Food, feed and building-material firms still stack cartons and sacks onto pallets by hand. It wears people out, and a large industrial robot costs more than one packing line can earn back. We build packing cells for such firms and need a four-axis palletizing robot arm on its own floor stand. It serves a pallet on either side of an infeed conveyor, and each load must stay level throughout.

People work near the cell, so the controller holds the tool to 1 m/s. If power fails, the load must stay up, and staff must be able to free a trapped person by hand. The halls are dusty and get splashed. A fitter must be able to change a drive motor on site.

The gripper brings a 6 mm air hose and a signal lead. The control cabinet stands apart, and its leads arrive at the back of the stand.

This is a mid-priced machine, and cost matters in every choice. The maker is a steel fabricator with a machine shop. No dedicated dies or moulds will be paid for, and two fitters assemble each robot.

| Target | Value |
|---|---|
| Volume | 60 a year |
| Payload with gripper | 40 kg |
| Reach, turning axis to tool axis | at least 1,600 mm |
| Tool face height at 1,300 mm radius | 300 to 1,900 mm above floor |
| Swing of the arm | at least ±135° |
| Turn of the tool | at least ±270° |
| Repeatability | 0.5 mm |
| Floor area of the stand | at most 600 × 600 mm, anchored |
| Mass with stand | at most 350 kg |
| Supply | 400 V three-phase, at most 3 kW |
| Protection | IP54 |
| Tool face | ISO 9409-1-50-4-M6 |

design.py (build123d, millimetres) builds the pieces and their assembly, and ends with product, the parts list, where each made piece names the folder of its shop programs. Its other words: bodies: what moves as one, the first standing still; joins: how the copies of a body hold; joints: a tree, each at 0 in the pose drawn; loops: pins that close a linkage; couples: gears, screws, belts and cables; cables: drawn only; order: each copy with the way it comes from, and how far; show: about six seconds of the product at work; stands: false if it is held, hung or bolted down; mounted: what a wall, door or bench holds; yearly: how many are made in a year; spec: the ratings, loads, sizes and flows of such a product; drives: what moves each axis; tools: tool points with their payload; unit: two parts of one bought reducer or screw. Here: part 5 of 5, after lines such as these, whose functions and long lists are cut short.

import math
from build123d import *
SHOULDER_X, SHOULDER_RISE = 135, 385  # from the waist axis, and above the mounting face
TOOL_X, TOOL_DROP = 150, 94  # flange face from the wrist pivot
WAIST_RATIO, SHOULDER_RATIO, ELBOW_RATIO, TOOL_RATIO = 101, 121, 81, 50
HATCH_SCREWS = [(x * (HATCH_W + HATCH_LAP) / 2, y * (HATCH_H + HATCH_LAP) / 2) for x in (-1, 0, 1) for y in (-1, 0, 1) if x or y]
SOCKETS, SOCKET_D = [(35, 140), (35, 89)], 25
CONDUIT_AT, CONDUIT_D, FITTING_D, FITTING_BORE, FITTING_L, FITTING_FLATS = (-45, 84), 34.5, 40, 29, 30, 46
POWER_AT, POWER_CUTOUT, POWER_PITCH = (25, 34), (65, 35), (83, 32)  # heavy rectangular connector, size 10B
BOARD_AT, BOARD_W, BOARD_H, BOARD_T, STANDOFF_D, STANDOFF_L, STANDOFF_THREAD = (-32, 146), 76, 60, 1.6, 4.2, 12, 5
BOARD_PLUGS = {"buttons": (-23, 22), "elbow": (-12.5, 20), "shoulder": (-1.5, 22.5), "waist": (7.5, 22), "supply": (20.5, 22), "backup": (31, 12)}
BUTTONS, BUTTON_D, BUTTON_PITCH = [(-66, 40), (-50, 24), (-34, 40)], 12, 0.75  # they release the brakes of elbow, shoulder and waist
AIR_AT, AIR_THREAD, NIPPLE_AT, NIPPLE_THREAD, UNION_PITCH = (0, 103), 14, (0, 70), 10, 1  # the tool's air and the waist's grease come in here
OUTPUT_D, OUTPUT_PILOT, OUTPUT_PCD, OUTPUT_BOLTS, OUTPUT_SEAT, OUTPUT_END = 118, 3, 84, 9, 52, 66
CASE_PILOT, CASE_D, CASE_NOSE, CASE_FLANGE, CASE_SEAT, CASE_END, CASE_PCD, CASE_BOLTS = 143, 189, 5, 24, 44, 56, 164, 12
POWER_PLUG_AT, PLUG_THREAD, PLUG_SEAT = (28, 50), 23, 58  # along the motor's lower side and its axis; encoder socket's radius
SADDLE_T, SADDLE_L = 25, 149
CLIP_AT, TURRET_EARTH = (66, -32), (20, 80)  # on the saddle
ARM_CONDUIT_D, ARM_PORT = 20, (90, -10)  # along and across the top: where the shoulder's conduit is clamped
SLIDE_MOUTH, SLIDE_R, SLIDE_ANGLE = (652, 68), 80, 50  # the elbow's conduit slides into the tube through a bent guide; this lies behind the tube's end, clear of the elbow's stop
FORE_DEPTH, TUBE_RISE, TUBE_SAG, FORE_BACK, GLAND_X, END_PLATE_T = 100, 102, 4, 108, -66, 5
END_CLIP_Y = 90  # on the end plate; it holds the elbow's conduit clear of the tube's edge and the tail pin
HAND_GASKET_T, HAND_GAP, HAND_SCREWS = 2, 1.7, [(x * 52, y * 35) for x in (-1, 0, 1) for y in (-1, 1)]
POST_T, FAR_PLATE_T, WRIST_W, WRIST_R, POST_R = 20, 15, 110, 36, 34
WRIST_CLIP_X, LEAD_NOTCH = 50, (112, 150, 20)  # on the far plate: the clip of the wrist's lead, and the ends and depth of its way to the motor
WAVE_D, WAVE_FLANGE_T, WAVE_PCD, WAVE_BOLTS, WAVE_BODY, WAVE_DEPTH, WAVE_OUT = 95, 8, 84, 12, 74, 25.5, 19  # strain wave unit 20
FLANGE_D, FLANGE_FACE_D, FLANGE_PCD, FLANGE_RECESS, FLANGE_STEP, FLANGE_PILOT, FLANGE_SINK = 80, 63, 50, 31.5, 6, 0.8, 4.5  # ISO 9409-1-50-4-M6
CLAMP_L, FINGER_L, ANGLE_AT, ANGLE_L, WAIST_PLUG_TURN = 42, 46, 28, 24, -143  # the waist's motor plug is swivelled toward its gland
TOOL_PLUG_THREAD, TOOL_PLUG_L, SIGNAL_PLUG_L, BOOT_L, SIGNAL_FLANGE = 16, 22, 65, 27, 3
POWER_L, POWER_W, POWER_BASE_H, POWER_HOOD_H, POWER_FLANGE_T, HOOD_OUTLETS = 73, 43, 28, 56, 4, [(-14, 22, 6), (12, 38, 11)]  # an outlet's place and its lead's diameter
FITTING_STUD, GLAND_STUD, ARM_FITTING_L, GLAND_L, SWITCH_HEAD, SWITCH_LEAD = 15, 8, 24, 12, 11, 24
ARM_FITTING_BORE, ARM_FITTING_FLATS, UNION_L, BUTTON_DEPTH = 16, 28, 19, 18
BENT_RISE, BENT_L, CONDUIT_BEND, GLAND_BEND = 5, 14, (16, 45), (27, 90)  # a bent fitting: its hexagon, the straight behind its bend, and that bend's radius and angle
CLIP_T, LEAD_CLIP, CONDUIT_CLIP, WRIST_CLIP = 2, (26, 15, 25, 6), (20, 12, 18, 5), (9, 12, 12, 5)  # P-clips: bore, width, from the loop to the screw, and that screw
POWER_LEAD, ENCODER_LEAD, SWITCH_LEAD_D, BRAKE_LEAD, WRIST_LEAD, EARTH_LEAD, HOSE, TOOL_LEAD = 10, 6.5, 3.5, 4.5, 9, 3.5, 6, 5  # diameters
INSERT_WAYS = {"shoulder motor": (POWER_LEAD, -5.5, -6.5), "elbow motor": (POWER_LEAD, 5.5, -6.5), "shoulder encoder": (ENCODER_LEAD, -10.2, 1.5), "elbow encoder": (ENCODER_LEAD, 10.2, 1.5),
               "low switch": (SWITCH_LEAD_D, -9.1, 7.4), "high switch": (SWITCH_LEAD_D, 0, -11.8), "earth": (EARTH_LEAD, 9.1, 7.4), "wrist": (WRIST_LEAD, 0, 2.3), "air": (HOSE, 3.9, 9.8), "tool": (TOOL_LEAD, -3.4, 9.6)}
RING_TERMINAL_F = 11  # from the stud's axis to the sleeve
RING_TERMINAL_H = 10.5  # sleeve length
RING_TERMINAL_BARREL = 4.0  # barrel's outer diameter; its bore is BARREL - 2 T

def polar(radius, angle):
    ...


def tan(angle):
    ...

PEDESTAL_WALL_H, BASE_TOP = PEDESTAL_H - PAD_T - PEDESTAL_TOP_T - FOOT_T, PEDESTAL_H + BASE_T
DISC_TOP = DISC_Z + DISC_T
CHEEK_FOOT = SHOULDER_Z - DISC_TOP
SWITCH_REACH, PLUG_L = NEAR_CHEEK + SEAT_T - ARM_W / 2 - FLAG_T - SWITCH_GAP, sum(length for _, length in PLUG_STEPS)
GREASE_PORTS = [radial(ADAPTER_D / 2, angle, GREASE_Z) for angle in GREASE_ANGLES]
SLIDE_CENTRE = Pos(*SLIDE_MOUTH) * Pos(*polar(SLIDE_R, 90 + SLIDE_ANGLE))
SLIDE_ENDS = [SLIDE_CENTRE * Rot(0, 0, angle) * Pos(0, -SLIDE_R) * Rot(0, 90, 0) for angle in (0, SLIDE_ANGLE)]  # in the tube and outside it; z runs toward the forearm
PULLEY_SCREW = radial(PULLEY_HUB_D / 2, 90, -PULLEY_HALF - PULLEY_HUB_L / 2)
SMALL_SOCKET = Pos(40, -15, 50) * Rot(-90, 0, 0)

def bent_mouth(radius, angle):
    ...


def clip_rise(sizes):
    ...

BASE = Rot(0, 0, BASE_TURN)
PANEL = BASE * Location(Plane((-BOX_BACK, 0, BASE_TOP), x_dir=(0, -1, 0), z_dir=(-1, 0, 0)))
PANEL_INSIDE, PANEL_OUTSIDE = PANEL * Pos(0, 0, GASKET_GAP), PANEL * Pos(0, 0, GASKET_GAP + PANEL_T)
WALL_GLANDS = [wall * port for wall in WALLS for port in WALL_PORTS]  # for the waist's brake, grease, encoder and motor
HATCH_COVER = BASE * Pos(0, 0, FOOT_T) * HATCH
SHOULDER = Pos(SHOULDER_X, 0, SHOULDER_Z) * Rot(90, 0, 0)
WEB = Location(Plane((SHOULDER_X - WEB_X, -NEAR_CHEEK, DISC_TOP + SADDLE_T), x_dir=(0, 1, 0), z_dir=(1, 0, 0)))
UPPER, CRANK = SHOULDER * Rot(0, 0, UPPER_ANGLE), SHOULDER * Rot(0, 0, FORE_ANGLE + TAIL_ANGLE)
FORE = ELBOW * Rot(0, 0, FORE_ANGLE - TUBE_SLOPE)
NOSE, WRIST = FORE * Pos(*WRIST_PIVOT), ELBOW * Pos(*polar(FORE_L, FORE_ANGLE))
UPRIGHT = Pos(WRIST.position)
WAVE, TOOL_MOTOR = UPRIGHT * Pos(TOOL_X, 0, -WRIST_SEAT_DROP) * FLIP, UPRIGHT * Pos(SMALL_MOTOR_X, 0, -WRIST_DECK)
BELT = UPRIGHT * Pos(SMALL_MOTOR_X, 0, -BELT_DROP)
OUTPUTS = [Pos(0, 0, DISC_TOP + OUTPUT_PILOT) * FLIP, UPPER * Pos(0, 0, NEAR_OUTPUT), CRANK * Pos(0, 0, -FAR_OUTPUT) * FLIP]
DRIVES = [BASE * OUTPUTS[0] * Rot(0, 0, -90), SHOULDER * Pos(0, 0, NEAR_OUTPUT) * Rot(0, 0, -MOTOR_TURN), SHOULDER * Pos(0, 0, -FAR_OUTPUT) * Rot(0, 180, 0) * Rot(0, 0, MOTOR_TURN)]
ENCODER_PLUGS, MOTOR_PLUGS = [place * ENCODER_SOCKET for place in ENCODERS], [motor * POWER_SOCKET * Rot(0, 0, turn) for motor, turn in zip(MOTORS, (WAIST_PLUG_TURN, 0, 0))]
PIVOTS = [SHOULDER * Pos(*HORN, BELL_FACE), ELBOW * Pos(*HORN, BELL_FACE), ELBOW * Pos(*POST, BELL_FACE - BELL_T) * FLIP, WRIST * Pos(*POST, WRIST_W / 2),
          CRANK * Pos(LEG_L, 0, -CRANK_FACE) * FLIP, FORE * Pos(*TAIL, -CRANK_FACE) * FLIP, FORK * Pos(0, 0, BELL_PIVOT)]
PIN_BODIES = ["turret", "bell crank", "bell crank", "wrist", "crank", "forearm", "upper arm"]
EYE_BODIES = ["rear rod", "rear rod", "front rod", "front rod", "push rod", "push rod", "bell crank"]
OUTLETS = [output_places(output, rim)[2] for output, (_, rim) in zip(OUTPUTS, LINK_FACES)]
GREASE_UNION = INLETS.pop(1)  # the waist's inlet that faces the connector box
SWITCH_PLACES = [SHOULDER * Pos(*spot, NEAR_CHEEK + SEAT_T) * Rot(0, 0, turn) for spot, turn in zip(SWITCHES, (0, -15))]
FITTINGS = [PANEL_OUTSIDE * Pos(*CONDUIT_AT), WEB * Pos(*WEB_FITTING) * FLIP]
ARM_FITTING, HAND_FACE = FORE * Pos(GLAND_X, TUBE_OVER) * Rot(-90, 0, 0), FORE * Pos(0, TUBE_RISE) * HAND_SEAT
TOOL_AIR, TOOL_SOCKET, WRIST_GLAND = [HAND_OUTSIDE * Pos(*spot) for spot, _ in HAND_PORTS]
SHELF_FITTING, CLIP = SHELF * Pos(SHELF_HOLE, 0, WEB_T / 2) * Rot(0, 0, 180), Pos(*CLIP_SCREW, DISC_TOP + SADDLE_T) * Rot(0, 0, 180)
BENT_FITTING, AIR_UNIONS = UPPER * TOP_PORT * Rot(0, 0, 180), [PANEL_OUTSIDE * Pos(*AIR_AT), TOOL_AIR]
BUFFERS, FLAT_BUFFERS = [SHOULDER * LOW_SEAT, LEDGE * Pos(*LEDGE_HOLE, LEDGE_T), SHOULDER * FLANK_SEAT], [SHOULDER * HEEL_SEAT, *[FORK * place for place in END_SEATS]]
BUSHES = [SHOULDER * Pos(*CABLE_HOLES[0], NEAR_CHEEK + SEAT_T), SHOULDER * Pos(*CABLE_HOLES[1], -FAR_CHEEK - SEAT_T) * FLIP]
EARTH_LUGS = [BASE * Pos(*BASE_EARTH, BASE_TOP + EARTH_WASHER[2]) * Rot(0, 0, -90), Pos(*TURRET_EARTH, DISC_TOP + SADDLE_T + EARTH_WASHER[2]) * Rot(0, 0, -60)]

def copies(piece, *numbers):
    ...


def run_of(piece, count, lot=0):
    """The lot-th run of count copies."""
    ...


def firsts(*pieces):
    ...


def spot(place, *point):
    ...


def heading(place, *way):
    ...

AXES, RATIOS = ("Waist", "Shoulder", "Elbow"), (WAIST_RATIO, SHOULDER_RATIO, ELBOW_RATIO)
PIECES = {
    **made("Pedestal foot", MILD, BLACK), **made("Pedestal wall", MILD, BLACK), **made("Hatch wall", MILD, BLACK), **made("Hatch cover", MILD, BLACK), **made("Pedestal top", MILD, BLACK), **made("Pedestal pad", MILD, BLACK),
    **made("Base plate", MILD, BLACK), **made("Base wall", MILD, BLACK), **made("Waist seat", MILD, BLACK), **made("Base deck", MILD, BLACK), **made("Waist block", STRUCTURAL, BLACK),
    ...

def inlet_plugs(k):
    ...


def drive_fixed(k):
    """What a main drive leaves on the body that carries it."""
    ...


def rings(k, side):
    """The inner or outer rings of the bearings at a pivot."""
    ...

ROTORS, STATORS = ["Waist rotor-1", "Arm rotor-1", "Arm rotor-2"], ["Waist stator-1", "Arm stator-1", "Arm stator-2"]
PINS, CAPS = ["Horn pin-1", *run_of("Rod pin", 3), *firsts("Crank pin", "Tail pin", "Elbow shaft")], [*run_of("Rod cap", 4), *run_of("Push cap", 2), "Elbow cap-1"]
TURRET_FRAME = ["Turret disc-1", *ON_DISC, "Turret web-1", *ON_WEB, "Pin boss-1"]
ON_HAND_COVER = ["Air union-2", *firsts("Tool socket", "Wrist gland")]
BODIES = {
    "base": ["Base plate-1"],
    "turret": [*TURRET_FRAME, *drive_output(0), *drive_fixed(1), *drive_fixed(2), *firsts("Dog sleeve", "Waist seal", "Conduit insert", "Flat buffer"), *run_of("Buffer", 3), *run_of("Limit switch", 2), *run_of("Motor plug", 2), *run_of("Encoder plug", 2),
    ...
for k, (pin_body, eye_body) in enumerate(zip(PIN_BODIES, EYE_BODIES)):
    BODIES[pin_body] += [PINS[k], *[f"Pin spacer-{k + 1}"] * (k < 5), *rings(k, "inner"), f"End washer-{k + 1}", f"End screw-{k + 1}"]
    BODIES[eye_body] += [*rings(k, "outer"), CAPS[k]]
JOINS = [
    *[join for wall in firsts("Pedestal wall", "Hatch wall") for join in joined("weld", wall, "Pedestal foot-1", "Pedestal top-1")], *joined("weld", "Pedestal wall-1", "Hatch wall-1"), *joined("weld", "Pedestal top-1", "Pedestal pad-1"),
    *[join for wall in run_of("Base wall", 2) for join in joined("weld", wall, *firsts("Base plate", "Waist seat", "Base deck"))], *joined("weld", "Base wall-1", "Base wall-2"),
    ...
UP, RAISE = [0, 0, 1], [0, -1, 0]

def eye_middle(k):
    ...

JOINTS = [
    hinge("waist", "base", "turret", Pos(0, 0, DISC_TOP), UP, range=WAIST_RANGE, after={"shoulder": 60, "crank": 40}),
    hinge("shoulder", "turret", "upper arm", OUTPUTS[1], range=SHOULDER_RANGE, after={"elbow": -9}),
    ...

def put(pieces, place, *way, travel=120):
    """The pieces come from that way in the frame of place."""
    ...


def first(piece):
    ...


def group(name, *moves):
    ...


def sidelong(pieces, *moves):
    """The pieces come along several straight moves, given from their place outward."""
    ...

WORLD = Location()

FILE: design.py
def reducer_steps(k, *way_in):
    """Adapter and reducer of a main drive, from the two sides of their plate."""
    axis, place = AXES[k].lower(), DRIVES[k]
    return [group(f"{axis} adapter", first(f"Motor adapter-{k + 1}"), put(f"Motor ring-{k + 1}", place, 0, 0, 1), *[put(plug, place * port, 0, 0, 1) for plug, port in zip(inlet_plugs(k), GREASE_PORTS)]),
            group(f"{axis} reducer", first([*drive_fixed(k)[:4], f"{AXES[k]} reducer output-1"]), put(f"Adapter ring-{k + 1}", place, 0, 0, 1)),
            put(f"Case dowel-{k + 1}", place, 0, 0, 1), put(f"@{axis} adapter", place, 0, 0, 1), sidelong(f"@{axis} reducer", *way_in), put(run_of("Case screw", CASE_BOLTS, k), place, 0, 0, 1)]


def output_steps(k):
    """What goes into a link before it meets its reducer."""
    return [put([f"Output dowel-{k + 1}", f"Output ring-{k + 1}"], OUTPUTS[k], 0, 0, 1), put(f"Outlet plug-{k + 1}", OUTLETS[k], 0, 0, 1)]


def motor_steps(k):
    """The output screws go in through the adapter, and the motor closes it."""
    axis, place, motor = AXES[k].lower(), DRIVES[k], drive_fixed(k)[4:7]
    return [put(run_of("Output screw", OUTPUT_BOLTS, k), place, 0, 0, 1),
            group(f"{axis} motor", first([*motor, ROTORS[k]]), put(f"{AXES[k]} input gear-1", place, 0, 0, -1), put(f"Gear screw-{k + 1}", place, 0, 0, -1),
                  put([f"Motor plug-{k}", f"Encoder plug-{k}"] if k else ["Motor plug-3", "Waist plug-1"], place, 0, -1, 0)),
            put(f"@{axis} motor", place, 0, 0, 1), put(run_of("Motor screw", 4, k), place, 0, 0, 1)]


def bearing_steps(k):
    return [put(list(pair), PIVOTS[k], 0, 0, 1) for pair in zip(rings(k, "inner"), rings(k, "outer"))]


def screwed_in(pieces, places):
    return [put(piece, place, 0, 0, 1, travel=20) for piece, place in zip(pieces, places)]


def closing_steps(k):
    return [put(piece, PIVOTS[k], 0, 0, 1) for piece in (f"End washer-{k + 1}", f"End screw-{k + 1}", CAPS[k])]


def pin_steps(k):
    return [put(PINS[k], PIVOTS[k], 0, 0, -1), put(f"Pin spacer-{k + 1}", PIVOTS[k], 0, 0, 1)]


def taper_steps(joint):
    return [*[put(pieces, SHOULDER, 0, 0, side) for n, side in ((1, 1), (2, -1)) for pieces in ([f"{joint} bearing outer ring-{n}", f"{joint} bearing inner ring-{n}"], f"{joint} seal-{n}")], put(f"{joint} spacer-1", SHOULDER, 0, 0, 1)]


def shaft_steps(joint):
    return [put(f"{joint} shaft-1", SHOULDER, 0, 0, -1, travel=180), put(f"{joint} lock washer-1", SHOULDER, 0, 0, 1), put(f"{joint} nut-1", SHOULDER, 0, 0, 1)]


def from_above(*pieces):
    return [put(piece, WORLD, 0, 0, 1, travel=300) for piece in pieces]


def from_below(*pieces):
    return [put(piece, WORLD, 0, 0, -1, travel=300) for piece in pieces]


ORDER = [
    first("Pedestal foot-1"), *from_above("Pedestal wall-1", "Hatch wall-1", "Pedestal top-1", "Pedestal pad-1", run_of("Base dowel", 2)),
    group("turret frame", first("Turret disc-1"), *from_above(*TURRET_FRAME[1:-1]), put("Pin boss-1", SHOULDER, 0, 0, 1), *from_below("Dog sleeve-1", "Waist seal-1"), *output_steps(0),
          *screwed_in([*run_of("Buffer", 3), "Flat buffer-1", "Bent fitting-2"], [*BUFFERS, FLAT_BUFFERS[0], SHELF_FITTING]),
          put("Conduit fitting-2", WEB, 0, 0, -1), put("Fitting nut-2", WEB, 0, 0, 1), put("Conduit insert-1", WEB, 0, 0, 1, travel=20), *from_above("Lead clip-1", "Clip screw-1", "Earth washer-2", ["Earth lug-2", "Lug sleeve-2"], "Earth screw-2"),
          *[put(bush, place, 0, 0, 1) for bush, place in zip(run_of("Cable bush", 2), BUSHES)]),
    group("base", first("Base plate-1"), *from_above("Base wall-1", "Base wall-2", "Waist seat-1", "Waist block-1", "Near hood-1", "Far hood-1", "Base deck-1"), put("Box frame-1", PANEL, 0, 0, 1),
          sidelong("Window pane-1", spot(BASE, 0, -17, 0), spot(BASE, -200, 0, 0)), *[sidelong(piece, (0, 0, 20), spot(BASE, -200, 0, 0)) for piece in ("Earth washer-1", firsts("Earth lug", "Lug sleeve"), "Earth screw-1")],
          *[sidelong(gland, [25 * way for way in heading(place, 0, 0, 1)], spot(BASE, -200, 0, 0)) for gland, place in zip(run_of("Wall gland", 4), WALL_GLANDS)],
          *reducer_steps(0, (0, 0, 300)), *from_above("@turret frame"), *motor_steps(0)),
    *from_above("@base", run_of("Base screw", 6)), sidelong("Jacking screw-1", (0, 0, 60), (200, 0, 0)), *[put(pieces, HATCH_COVER, 0, 0, 1) for pieces in ("Hatch cover-1", run_of("Hatch screw", len(HATCH_SCREWS)))],
    *reducer_steps(1, (0, 26, 0), (0, 0, 400)), *reducer_steps(2, (0, -26, 0), (0, 0, 400)), *pin_steps(0),
    group("upper arm", first("Upper tube-1"), put("Shoulder hub-1", UPPER, -1, 0, 0), put("Tube end-1", UPPER, 1, 0, 0), put("Near fork-1", UPPER, 0, 0, 1), put("Far fork-1", UPPER, 0, 0, -1), put(run_of("Switch flag", 2), UPPER, 0, 0, 1),
          put("Shoulder dog-1", UPPER, 0, 1, 0), put("Strike pad-1", UPPER, 0, -1, 0), *screwed_in([*copies("Flat buffer", 2, 3), "Bent fitting-1"], [*FLAT_BUFFERS[1:], BENT_FITTING]), *output_steps(1),
          {**put("Conduit guide-1", UPPER, 0, 1, 0), "turn": {"at": spot(UPPER * SLIDE_CENTRE), "axis": RAISE, "angle": SLIDE_ANGLE}}, put(run_of("Guide screw", 4), UPPER, 0, 1, 0)),
    sidelong("@upper arm", (0, 19, 0), (300, 0, 300)), *motor_steps(1),
    group("crank", first("Drive crank-1"), *pin_steps(4), *output_steps(2)), sidelong("@crank", (0, -6.5, 0), (0, 0, 400)), *motor_steps(2), put(run_of("Limit switch", 2), SHOULDER, 0, 0, 1),
    group("forearm", first("Elbow hub-1"), put("Elbow lug-1", FORE, 0, 0, 1), *[put(rib, FORE, 0, 0, -1) for rib in run_of("Lug rib", 2)], put("Elbow lug-2", FORE, 0, 0, -1), put("Fore tube-1", FORE, 0, 1, 0), put("Fore end-1", FORE, -1, 0, 0),
          put("Fore nose-1", FORE, 1, 0, 0), put("Near tail-1", FORE, 0, 0, 1), put("Far tail-1", FORE, 0, 0, -1), put("Pin boss-2", FORE, 0, 0, -1), put("Arm fitting-1", FORE, 0, 1, 0), put("Nose drain-1", FORE, 1, 0, 0),
          *[put(piece, FORE, -1, 0, 0) for piece in firsts("Conduit clip", "Arm clip screw")], *taper_steps("Elbow"), *taper_steps("Wrist"), put("Tail pin-1", FORE, 0, 0, -1, travel=150)),
    put("@forearm", UPPER, 1, 0, 0, travel=250), *shaft_steps("Elbow"),
    group("push rod", first("Push rod-1"), *bearing_steps(4), *bearing_steps(5)), put("@push rod", SHOULDER, 0, 0, -1), *closing_steps(4), *closing_steps(5),
    group("tool reducer", first(firsts("Tool reducer housing", "Tool reducer output", "Tool reducer input"))),
    group("tool motor", first(firsts("Tool stator", "Tool rotor", "Tool encoder")), *from_below("Motor pulley-1"), put("Pulley set screw-1", BELT * PULLEY_SCREW, 0, 0, 1), put("Tool plug-1", TOOL_MOTOR * SMALL_SOCKET, 0, 0, 1),
          {"put": ["Belt-1"], "in_place": "wound"}),  # the endless belt is hung on the motor's pulley on the bench, and goes in with the motor
    group("wrist", first("Wrist body-1"), *from_below("@tool reducer", run_of("Reducer screw", WAVE_BOLTS), "Tool flange-1", run_of("Flange screw", 8)),
          *from_above("Reducer pulley-1", run_of("Pulley screw", 6), "@tool motor"),
          put("Belt cover-1", WORLD, 1, 0, 0), *from_above(run_of("Tool motor screw", 4), run_of("Cover screw", 4), run_of("Wrist dowel", 4), "Post plate-1", "Far plate-1"), *from_below(run_of("Plate screw", 6), "Guide tube-1"),
          sidelong("Guide seal-1", (0, 0, 15), (120, 0, 0)), *pin_steps(3)),
    put("@wrist", WORLD, 1, 0, 0), *shaft_steps("Wrist"),
    # The leads are drawn through the forearm and out of the hand hole, and are connected to the cover's fittings there
    group("hand hole cover", first("Hand hole cover-1"), *[put(piece, HAND_FACE, 0, 0, 1) for piece in ON_HAND_COVER[::-1]]),
    *[put(pieces, HAND_FACE, 0, 0, 1) for pieces in ("Hand hole gasket-1", "@hand hole cover", run_of("Hand hole screw", len(HAND_SCREWS)), "Wrist clip-1", "Arm clip screw-2")],
    group("front rod", first("Front rod-1"), *bearing_steps(2), *bearing_steps(3)),
    group("bell crank", first("Bell crank-1"), put("Bell hub-1", SHOULDER, 0, 0, -1), put(firsts("Bell bearing inner ring", "Bell bearing outer ring"), SHOULDER, 0, 0, -1),
          put("Bell spacer-1", SHOULDER, 0, 0, 1), bearing_steps(6)[1], *pin_steps(1), *pin_steps(2), put("@front rod", PIVOTS[2], 0, 0, 1), *closing_steps(2)),
    put("@bell crank", SHOULDER, 0, 0, 1), *closing_steps(6), *closing_steps(3),
    group("rear rod", first("Long rod-1"), *bearing_steps(0), *bearing_steps(1)), put("@rear rod", SHOULDER, 0, 0, 1), *closing_steps(0), *closing_steps(1),
    group("panel", first("Box panel-1"), *[put(pieces, PANEL, 0, 0, 1) for pieces in (run_of("Standoff", 4), firsts("Signal socket", "Feedback socket"), "Conduit fitting-1", ["Power socket-1", "Power hood-1"], run_of("Socket screw", 4))],
          *[put(pieces, PANEL, 0, 0, 1) for pieces in (firsts("Air union", "Grease nipple"), *[[f"Release switch-{n}", f"Release button-{n}"] for n in (1, 2, 3)])],
          *[put(pieces, PANEL, 0, 0, -1) for pieces in (run_of("Button nut", 3), run_of("Socket nut", 2), "Fitting nut-1", "Brake board-1", run_of("Board screw", 4))]),
    *[put(pieces, PANEL, 0, 0, 1) for pieces in ("Box gasket-1", run_of("Gasket spacer", 6), "@panel", run_of("Panel screw", 6), firsts("Signal plug", "Plug boot"), firsts("Feedback plug", "Feedback boot"))],
]


def cable(diameter, finish, *legs, tight=False):
    """Each leg is a body, a frame and corners in that frame; every corner is rounded as far as its neighbours leave room, or, if tight, to LEAD_BEND diameters."""
    bodies, points = zip(*[(body, (place * Pos(*corner)).position) for body, place, *corners in legs for corner in corners])
    runs = [b - a for a, b in zip(points, points[1:])]
    room = [run.length * (0.95 if k in (0, len(runs) - 1) else 0.5) for k, run in enumerate(runs)]
    stations = [(bodies[0], points[0], runs[0])]
    for k in range(1, len(runs)):
        reach = min(*room[k - 1:k + 1], LEAD_BEND * diameter * tan(runs[k - 1].get_angle(runs[k]) / 2) if tight else math.inf)
        stations += [(bodies[k], points[k] + runs[k + side].normalized() * reach * (2 * side + 1), runs[k + side]) for side in (-1, 0)]
    stations.append((bodies[-1], points[-1], runs[-1]))
    apart = [station for station, after in zip(stations, stations[1:]) if (after[1] - station[1]).length > diameter / 2] + stations[-1:]
    return {"d": diameter, "finish": finish, "through": [[body, spot(Pos(point)), heading(WORLD, *run)] for body, point, run in [stations[0], *apart[1:]]]}


def free_loop(diameter, *stations):
    """What flexes over a joint; a station is a body, a frame, a point and a direction."""
    return {"d": diameter, "finish": SHEATH, "through": [[body, spot(place, *point), heading(place, *way)] for body, place, point, way in stations]}


SHEATH, GREY, EARTH, AIR, GREASE = "black rubber", "#b9bcba plastic", "#8fb000 plastic", "#2f6fd0 plastic", "#e8e6dc plastic"
OUT, IN = (0, 0, 1), (0, 0, -1)
ARM_LEADS = {"wrist": (WRIST_LEAD, SHEATH, 0, -3.3), "air": (HOSE, AIR, 3.3, 3.6), "tool": (TOOL_LEAD, SHEATH, -3.2, 4.1)}  # and where each lies in a fitting's bore
CONDUIT_END, END_CLIP_X = 420, -FORE_BACK - clip_rise(CONDUIT_CLIP)  # of the elbow's conduit: its free end along the upper arm, and its place in the clip
UPPER_LOOP = (230, 380, 50, 12)  # one turn of spare lead in the upper tube: its rear and front, its radius, and half the distance between its two passes
FORE_SLACK = (160, 70, TUBE_RISE - 35, TUBE_RISE + 35)  # waves of spare lead: where they start, their step, troughs and crests
WRIST_LEAD_Z, LEAD_BEND = -WRIST_W / 2 - clip_rise(WRIST_CLIP), 3.1
LOOP_DROP, HOOD_LEADS = 202, 90  # from an encoder's axis to the turn of its lead, which passes over the connector box and its plugs; what is drawn of the cabinet's leads


def into_turret_fitting(lead, straight=22):
    _, x, y = INSERT_WAYS[lead]
    return "turret", FITTINGS[1], (x, y, -FITTING_STUD - straight), (x, y, -FITTING_STUD)


def through_clip(start, up, across):
    """From a corner behind a cheek straight through the clip on the saddle."""
    middle = Vector(CLIP_AT[0] - SHOULDER_X, SADDLE_T - CHEEK_FOOT + clip_rise(LEAD_CLIP) + up, across - CLIP_AT[1])
    return "turret", SHOULDER, start, tuple(middle + (middle - Vector(start)).normalized() * 36)


def encoder_loop(k, *corners):
    """Down from the plug, and up again beside it."""
    z = (SHOULDER.inverse() * ENCODER_PLUGS[k]).position.Z
    return ("turret", ENCODER_PLUGS[k], (0, 0, PLUG_L + CLAMP_L), (0, 0, LOOP_DROP - PLUG_SEAT)), ("turret", SHOULDER, (22, 2 - LOOP_DROP, z), (22, -132, z), *corners)


def waves(start, step, low, high, z):
    """Up, down and up again."""
    return [(start + k * step, y, z) for k in range(3) for y in (low, high)[::1 - 2 * (k % 2)]]


def to_shelf(lead):
    diameter, finish, x, y = ARM_LEADS[lead]
    return cable(diameter, finish, ("turret", SHELF_FITTING, (x, y, 0), (x, y, -50)), ("turret", SHOULDER, (-112, -106, 42)), into_turret_fitting(lead, 29))


def along_upper_arm(lead, z):
    """From the shoulder's conduit, under the rear slot and through one whole turn, to the sliding end of the elbow's."""
    (diameter, finish, x, y), (rear, front, r, side), high = ARM_LEADS[lead], UPPER_LOOP, SLIDE_ENDS[0].position.Y
    turn = [(front, -r, z - side), (front, r, z - side), (rear, r, z + side), (rear, -r, z + side), (rear + 2 * r, -r, z + side)]
    return cable(diameter, finish, ("upper arm", BENT_FITTING, (y, x, 0)),
                 ("upper arm", UPPER, (ARM_PORT[0] - y, 44, ARM_PORT[1] + x), (132, -r, z - side), *turn, (front, high + y, x), (CONDUIT_END, high + y, x)))


def along_forearm(lead, z, end, stud):
    """From the forearm's fitting to the back of one in the hand hole's cover."""
    (diameter, finish, across, along), (start, step, low, high), (x, y, _) = ARM_LEADS[lead], FORE_SLACK, (FORE.inverse() * end).position
    return cable(diameter, finish, ("forearm", ARM_FITTING, (along, across, 0)),
                 ("forearm", FORE, (GLAND_X + along, low, -across), *waves(*FORE_SLACK, z), (start + 3 * step, high, z), (start + 4 * step, y, z), (x, y, z)), ("forearm", end, (0, 0, -stud)))


def through_wall(k, inside, outside):
    """Straight through a gland in the base's wall, from a corner in the base to one in the connector box."""
    return "base", WALL_GLANDS[k], (0, 0, -inside), (0, 0, outside)


def from_lug(body, k, straight):
    return body, EARTH_LUGS[k], (RING_TERMINAL_F + RING_TERMINAL_H, 0, RING_TERMINAL_BARREL / 2), (straight, 0, RING_TERMINAL_BARREL / 2 + 1)


def inside_box(diameter, start, end, reach, finish=SHEATH):
    """A lead from one place on the panel's inside to another."""
    return cable(diameter, finish, ("base", PANEL_OUTSIDE, start, (*start[:2], -reach), (*end[:2], -reach), end))


def board_plug(use):
    return BOARD_AT[0] + BOARD_PLUGS[use][0], BOARD_AT[1] - BOARD_PLUGS[use][1], -STANDOFF_L - BOARD_T - 3


def box_fitting(x, y):
    return CONDUIT_AT[0] + x, CONDUIT_AT[1] + y, -FITTING_STUD


# Electrics. The cabinet holds the isolator, the mains fuses, four servo drivers, the 24 V supply, a 24 V battery of 7 Ah for the brakes' release and the safety relay.
# Its two stop buttons have the drivers brake the arm; the relay then opens the brakes' contacts, and takes the torque off once they have closed.
# Motor rails, 400 V from the drivers, through twelve poles of the 16 A power socket: 9 A peak for the waist and 14 A each for shoulder and elbow, 4.7 A rated, in leads of 4 x 1 and 2 x 0.5 mm2.
# The tool motor takes 8 A peak and 2.8 A rated at 230 V, in a hybrid lead of 4 x 0.5 mm2 and three screened pairs of 0.14 for its encoder and thermal protector.
# Earth, from the power socket's own contact: the panel, a lug on the base, a lug on the turret, and a core in each motor's lead, which also earths the wrist.
# Brake rails, 24 V, 0.8 A each: every driver has a brake contact of its own, whose line comes through the signal socket to a fuse on the brake board; a pair in the motor's lead reaches the brake.
# Each brake has a header of another family on that board, so that no two can be crossed.
# A 33 V suppressor across each coil lets its brake close in about 30 ms. A fourth line, buffered by the battery and live only while a key on the cabinet is turned, feeds the panel's buttons, each of which releases one brake.
# A timer on the brake board lets the buttons of shoulder and elbow open their brakes only in short pulses.
# Encoder rail, 5 V, 0.6 A, from the drivers through the feedback socket, a lead to each encoder; the board's 3.6 V cell, behind a resistor and a diode, keeps their turns when the rail is off.
# Sensor rail, 24 V, 0.1 A, through the signal socket to the two shoulder limit switches, and back to the safety relay. While one is open, the shoulder may go on toward that stop at a quarter of the speed;
# Tool rail, 24 V, 1.5 A, with six signals, from the signal socket to the socket on the forearm; beside it ends the air hose from the panel. The gripper's own lead and hose go on through the guide tube.
# The main conduit carries all that goes to the turret, fills its fittings to half, and is long enough to wrap round the base either way. Leads are drawn in with their crimp contacts, and the plugs are fitted after.
# The connector box is a closed room: the waist's leads leave it in glands, and an insert seals the main conduit's upper end.
# The shoulder's conduit is 520 long between its fittings. It lies behind horn and rear rod when the arm is parked, rolls backward as the arm rises, and bends to R60 at the least.
# The elbow's conduit is clamped on the forearm only, and is 360 long below that clip. From 70 of it at the least bend to 260 at the greatest lie outside the upper arm, in an arc of R90 or more;
# the rest slides into the tube, where its leads are 850 long and lie in one turn of R45 or more, which lengthens and shortens. The wrist's lead crosses the pivot outside the far plate, 200 long from gland to clip, and bends to R44 at the least.
CABLES = [
    cable(CONDUIT_D, SHEATH, ("base", FITTINGS[0], (0, 0, FITTING_L), (0, -25, 135)), ("base", Pos(0, 0, BASE_TOP), (-570, 260, 45), (-415, 355, 175)), ("turret", Pos(0, 0, BASE_TOP), (-225, -15, 262)), ("turret", FITTINGS[1], (0, 0, 75), (0, 0, FITTING_L))),
    free_loop(ARM_CONDUIT_D, ("turret", SHELF_FITTING * bent_mouth(*CONDUIT_BEND), (0, 0, 0), OUT), *[("turret", SHOULDER, (x, y, -14), (*polar(1, angle), 0)) for x, y, angle in ((-197, 30, 92), (-169, 103, 49))],
              ("upper arm", BENT_FITTING * bent_mouth(*CONDUIT_BEND), (0, 0, 0), IN)),
    free_loop(ARM_CONDUIT_D, ("upper arm", UPPER, (CONDUIT_END, SLIDE_ENDS[0].position.Y, 0), (1, 0, 0)), *[("upper arm", UPPER * end, (0, 0, 0), OUT) for end in SLIDE_ENDS],
              *[("forearm", FORE, (x, y, 0), (*polar(1, angle), 0)) for x, y, angle in ((END_CLIP_X, END_CLIP_Y - 7, 90), (END_CLIP_X, 105, 90), (-145, 154, 144), (-166, 194, 90), (-116, 244, 0), (GLAND_X, 194, -90))],
              ("forearm", ARM_FITTING, (0, 0, ARM_FITTING_L), IN)),
    *[to_shelf(lead) for lead in ARM_LEADS], *[along_upper_arm(lead, z) for lead, z in zip(ARM_LEADS, (0, 8, -8))],
    along_forearm("wrist", 3, WRIST_GLAND, GLAND_STUD), along_forearm("air", 12, TOOL_AIR, UNION_L), along_forearm("tool", 19, TOOL_SOCKET, FITTING_STUD),
    free_loop(WRIST_LEAD, ("forearm", WRIST_GLAND * bent_mouth(*GLAND_BEND), (0, 0, 0), OUT), ("forearm", NOSE, (-70, -24, WRIST_LEAD_Z - 2), (1, 0, 0)), ("wrist", WRIST, (WRIST_CLIP_X, 0, WRIST_LEAD_Z), (1, 0, 0))),
    cable(WRIST_LEAD, SHEATH, ("wrist", WRIST, (WRIST_CLIP_X, 0, WRIST_LEAD_Z), (WRIST_CLIP_X + 22, 0, WRIST_LEAD_Z)), ("wrist", TOOL_MOTOR * SMALL_SOCKET, (0, 0, TOOL_PLUG_L + 55), (0, 0, TOOL_PLUG_L))),
    cable(POWER_LEAD, SHEATH, ("turret", MOTOR_PLUGS[1], (0, -ANGLE_L, ANGLE_AT)), through_clip((14, -107, 26), -5, 5), into_turret_fitting("shoulder motor")),
    cable(POWER_LEAD, SHEATH, ("turret", MOTOR_PLUGS[2], (0, -ANGLE_L, ANGLE_AT)), through_clip((-36, -102, 25), -5, -5), into_turret_fitting("elbow motor")),
    cable(ENCODER_LEAD, SHEATH, *encoder_loop(1, (15, -132, 140), (14, -118, 108)), through_clip((14, -118, 36), 4, 4.5), into_turret_fitting("shoulder encoder")),
    cable(ENCODER_LEAD, SHEATH, *encoder_loop(2, (-33, -132, -190), (-33, -111, -150)), through_clip((-33, -108, 27), 4, -4.5), into_turret_fitting("elbow encoder")),
    cable(SWITCH_LEAD_D, SHEATH, ("turret", SWITCH_PLACES[0], (0, -SWITCH_LEAD, SWITCH_HEAD), (0, -60, SWITCH_HEAD)), ("turret", SHOULDER, (70, -150, 104), (21, -112, 106)), through_clip((19, -112, 40), 1, 10), into_turret_fitting("low switch")),
    cable(SWITCH_LEAD_D, SHEATH, ("turret", SWITCH_PLACES[1], (0, -SWITCH_LEAD, SWITCH_HEAD), (0, -95, SWITCH_HEAD)), ("turret", SHOULDER, (-72, -108, 102), (5, -113, 104)), through_clip((5, -114, 30), 9.5, 0), into_turret_fitting("high switch")),
    cable(EARTH_LEAD, EARTH, from_lug("turret", 1, 35), ("turret", Pos(0, 0, DISC_TOP + SADDLE_T), (4, -16, 4)), into_turret_fitting("earth")),
    cable(EARTH_LEAD, EARTH, from_lug("base", 0, 52), ("base", PANEL_OUTSIDE, (POWER_AT[0] + 22, POWER_AT[1], -34), (POWER_AT[0] + 22, POWER_AT[1], -12))),
    inside_box(EARTH_LEAD, (POWER_AT[0] - 22, POWER_AT[1], -12), box_fitting(-8, -6), 40, EARTH),
    cable(POWER_LEAD, SHEATH, ("base", MOTOR_PLUGS[0], (0, -ANGLE_L, ANGLE_AT)), through_wall(3, 61, 32), ("base", PANEL_OUTSIDE, (POWER_AT[0] + 22, POWER_AT[1] + 10, -12)), tight=True),
    cable(ENCODER_LEAD, SHEATH, ("base", ENCODER_PLUGS[0], (0, -ANGLE_L, ANGLE_AT)), through_wall(2, 81, 42), ("base", PANEL_OUTSIDE, (SOCKETS[1][0], SOCKETS[1][1] - 5, -36), (SOCKETS[1][0], SOCKETS[1][1] - 5, -14)), tight=True),
    cable(BRAKE_LEAD, SHEATH, ("base", MOTOR_PLUGS[0], (0, -ANGLE_L, ANGLE_AT + 7), (0, -ANGLE_L - 30, ANGLE_AT + 7)), through_wall(0, 30, 36), ("base", PANEL_OUTSIDE, (*board_plug("waist")[:2], -49), board_plug("waist")), tight=True),
    cable(HOSE, GREASE, ("base", GREASE_UNION, (0, 0, UNION_L), (0, 0, UNION_L + 9)), through_wall(1, 17, 43), ("base", PANEL_OUTSIDE, (*NIPPLE_AT, -41), (*NIPPLE_AT, -UNION_L)), tight=True),
    inside_box(POWER_LEAD, (POWER_AT[0] - 10, POWER_AT[1], -12), box_fitting(0, -7), 52),
    inside_box(ENCODER_LEAD, (SOCKETS[1][0], SOCKETS[1][1] + 5, -14), box_fitting(8, -1), 50),
    inside_box(HOSE, (*AIR_AT, -UNION_L), box_fitting(0, 3), 46, AIR),
    inside_box(TOOL_LEAD, (*SOCKETS[0], -14), board_plug("supply"), 48),
    inside_box(SWITCH_LEAD_D, board_plug("backup"), (SOCKETS[1][0] - 7, SOCKETS[1][1], -14), 42),
    inside_box(TOOL_LEAD, (SOCKETS[0][0], SOCKETS[0][1] - 7, -14), box_fitting(6, 9), 58),
    *[inside_box(BRAKE_LEAD, board_plug(use), box_fitting(x, y), 44) for use, x, y in (("shoulder", -3, 10), ("elbow", -9, 4))],
    *[inside_box(SWITCH_LEAD_D, (*button, -BUTTON_DEPTH), board_plug("buttons"), 62 + 4 * k) for k, button in enumerate(BUTTONS)],
    *[cable(ENCODER_LEAD, GREY, ("base", PANEL_OUTSIDE * Pos(*socket, SIGNAL_FLANGE + SIGNAL_PLUG_L + BOOT_L), (0, 0, 0), (0, 0, 24), (12, -drop, 34))) for socket, drop in zip(SOCKETS, (80, 34))],
    *[cable(lead, SHEATH, ("base", PANEL_OUTSIDE * Pos(POWER_AT[0] + x, POWER_AT[1] - POWER_W / 2 - 2, POWER_BASE_H + z), (0, 0, 0), (0, -HOOD_LEADS, 0))) for x, z, lead in HOOD_OUTLETS],
]

product = {
    "name": "Four-axis palletizing robot",
    "yearly": 60,
    "pieces": PIECES,
    "bodies": BODIES,
    "joins": JOINS,
    "joints": JOINTS,
    "loops": [{"between": [EYE_BODIES[k], PIN_BODIES[k]], "at": spot(eye_middle(k)), "axis": RAISE} for k in (5, 1, 3)],
    "couples": [
        *[{"follows": f"{axis.lower()} rotor", "drive": joint, "ratio": ratio, "between": [f"{axis} input gear-1", f"{axis} reducer output-1"], "unit": True}
          for axis, joint, ratio in zip(AXES, ("waist", "shoulder", "crank"), RATIOS)],
        {"follows": "tool input", "drive": "tool", "ratio": -TOOL_RATIO, "between": ["Tool reducer input-1", "Tool reducer output-1"], "unit": True},
        {"follows": "tool rotor", "drive": "tool input", "between": ["Motor pulley-1", "Reducer pulley-1"], "belt": "Belt-1"},
    ],
    "drives": [  # the motor's torque through its reducer at 85%, or the reducer's rating where that is less
        {"joint": "waist", "by": [STATORS[0], ROTORS[0]], "rated": 540, "peak": 1600, "speed": 183, "brake": True},
        # Stretched out with 40 kg, the arm has a moment of about 1,040 N m about the shoulder: the push rod takes 390 of it to the crank's drive, and 650 are left to the shoulder's.
        {"joint": "shoulder", "by": [STATORS[1], ROTORS[1]], "rated": 784, "peak": 1960, "speed": 153, "brake": True},
        {"joint": "crank", "by": [STATORS[2], ROTORS[2]], "rated": 650, "peak": 1950, "speed": 212, "brake": True},
        {"joint": "tool", "by": ["Tool stator-1", "Tool rotor-1"], "rated": 25, "peak": 56, "speed": 374},
    ],
    "tools": [{"on": "Tool flange-1", "at": spot(UPRIGHT, TOOL_X, 0, -TOOL_DROP), "payload_kg": 40}],
    "cables": CABLES,
    "order": ORDER,
    "show": [
        {"move": {"shoulder": 62, "crank": 30}, "seconds": 1.2},
        {"move": {"waist": 100, "shoulder": 78, "crank": 56, "tool": -100}, "seconds": 1.3},
        {"move": {"shoulder": 45, "crank": 35, "tool": -190}, "seconds": 0.9},
        {"move": {"shoulder": 78, "crank": 42}, "seconds": 0.8},
        {"move": {"waist": 0, "shoulder": 55, "crank": 20, "tool": 0}, "seconds": 1.3},
        {"move": {"shoulder": 0, "crank": 0}, "seconds": 1.1},
    ],
    "stands": False,
    "mounted": ["Pedestal foot-1"],
    "spec": {"grams": 282000, "volts": 400, "watts": 3000, "ip": 54, "loads": [{"on": "Tool flange-1", "newtons": 400, "way": [0, 0, -1], "at": spot(UPRIGHT, TOOL_X, 0, -TOOL_DROP)}],
             "mates": [["Tool flange-1", f"PCD {FLANGE_PCD}"]]},
}
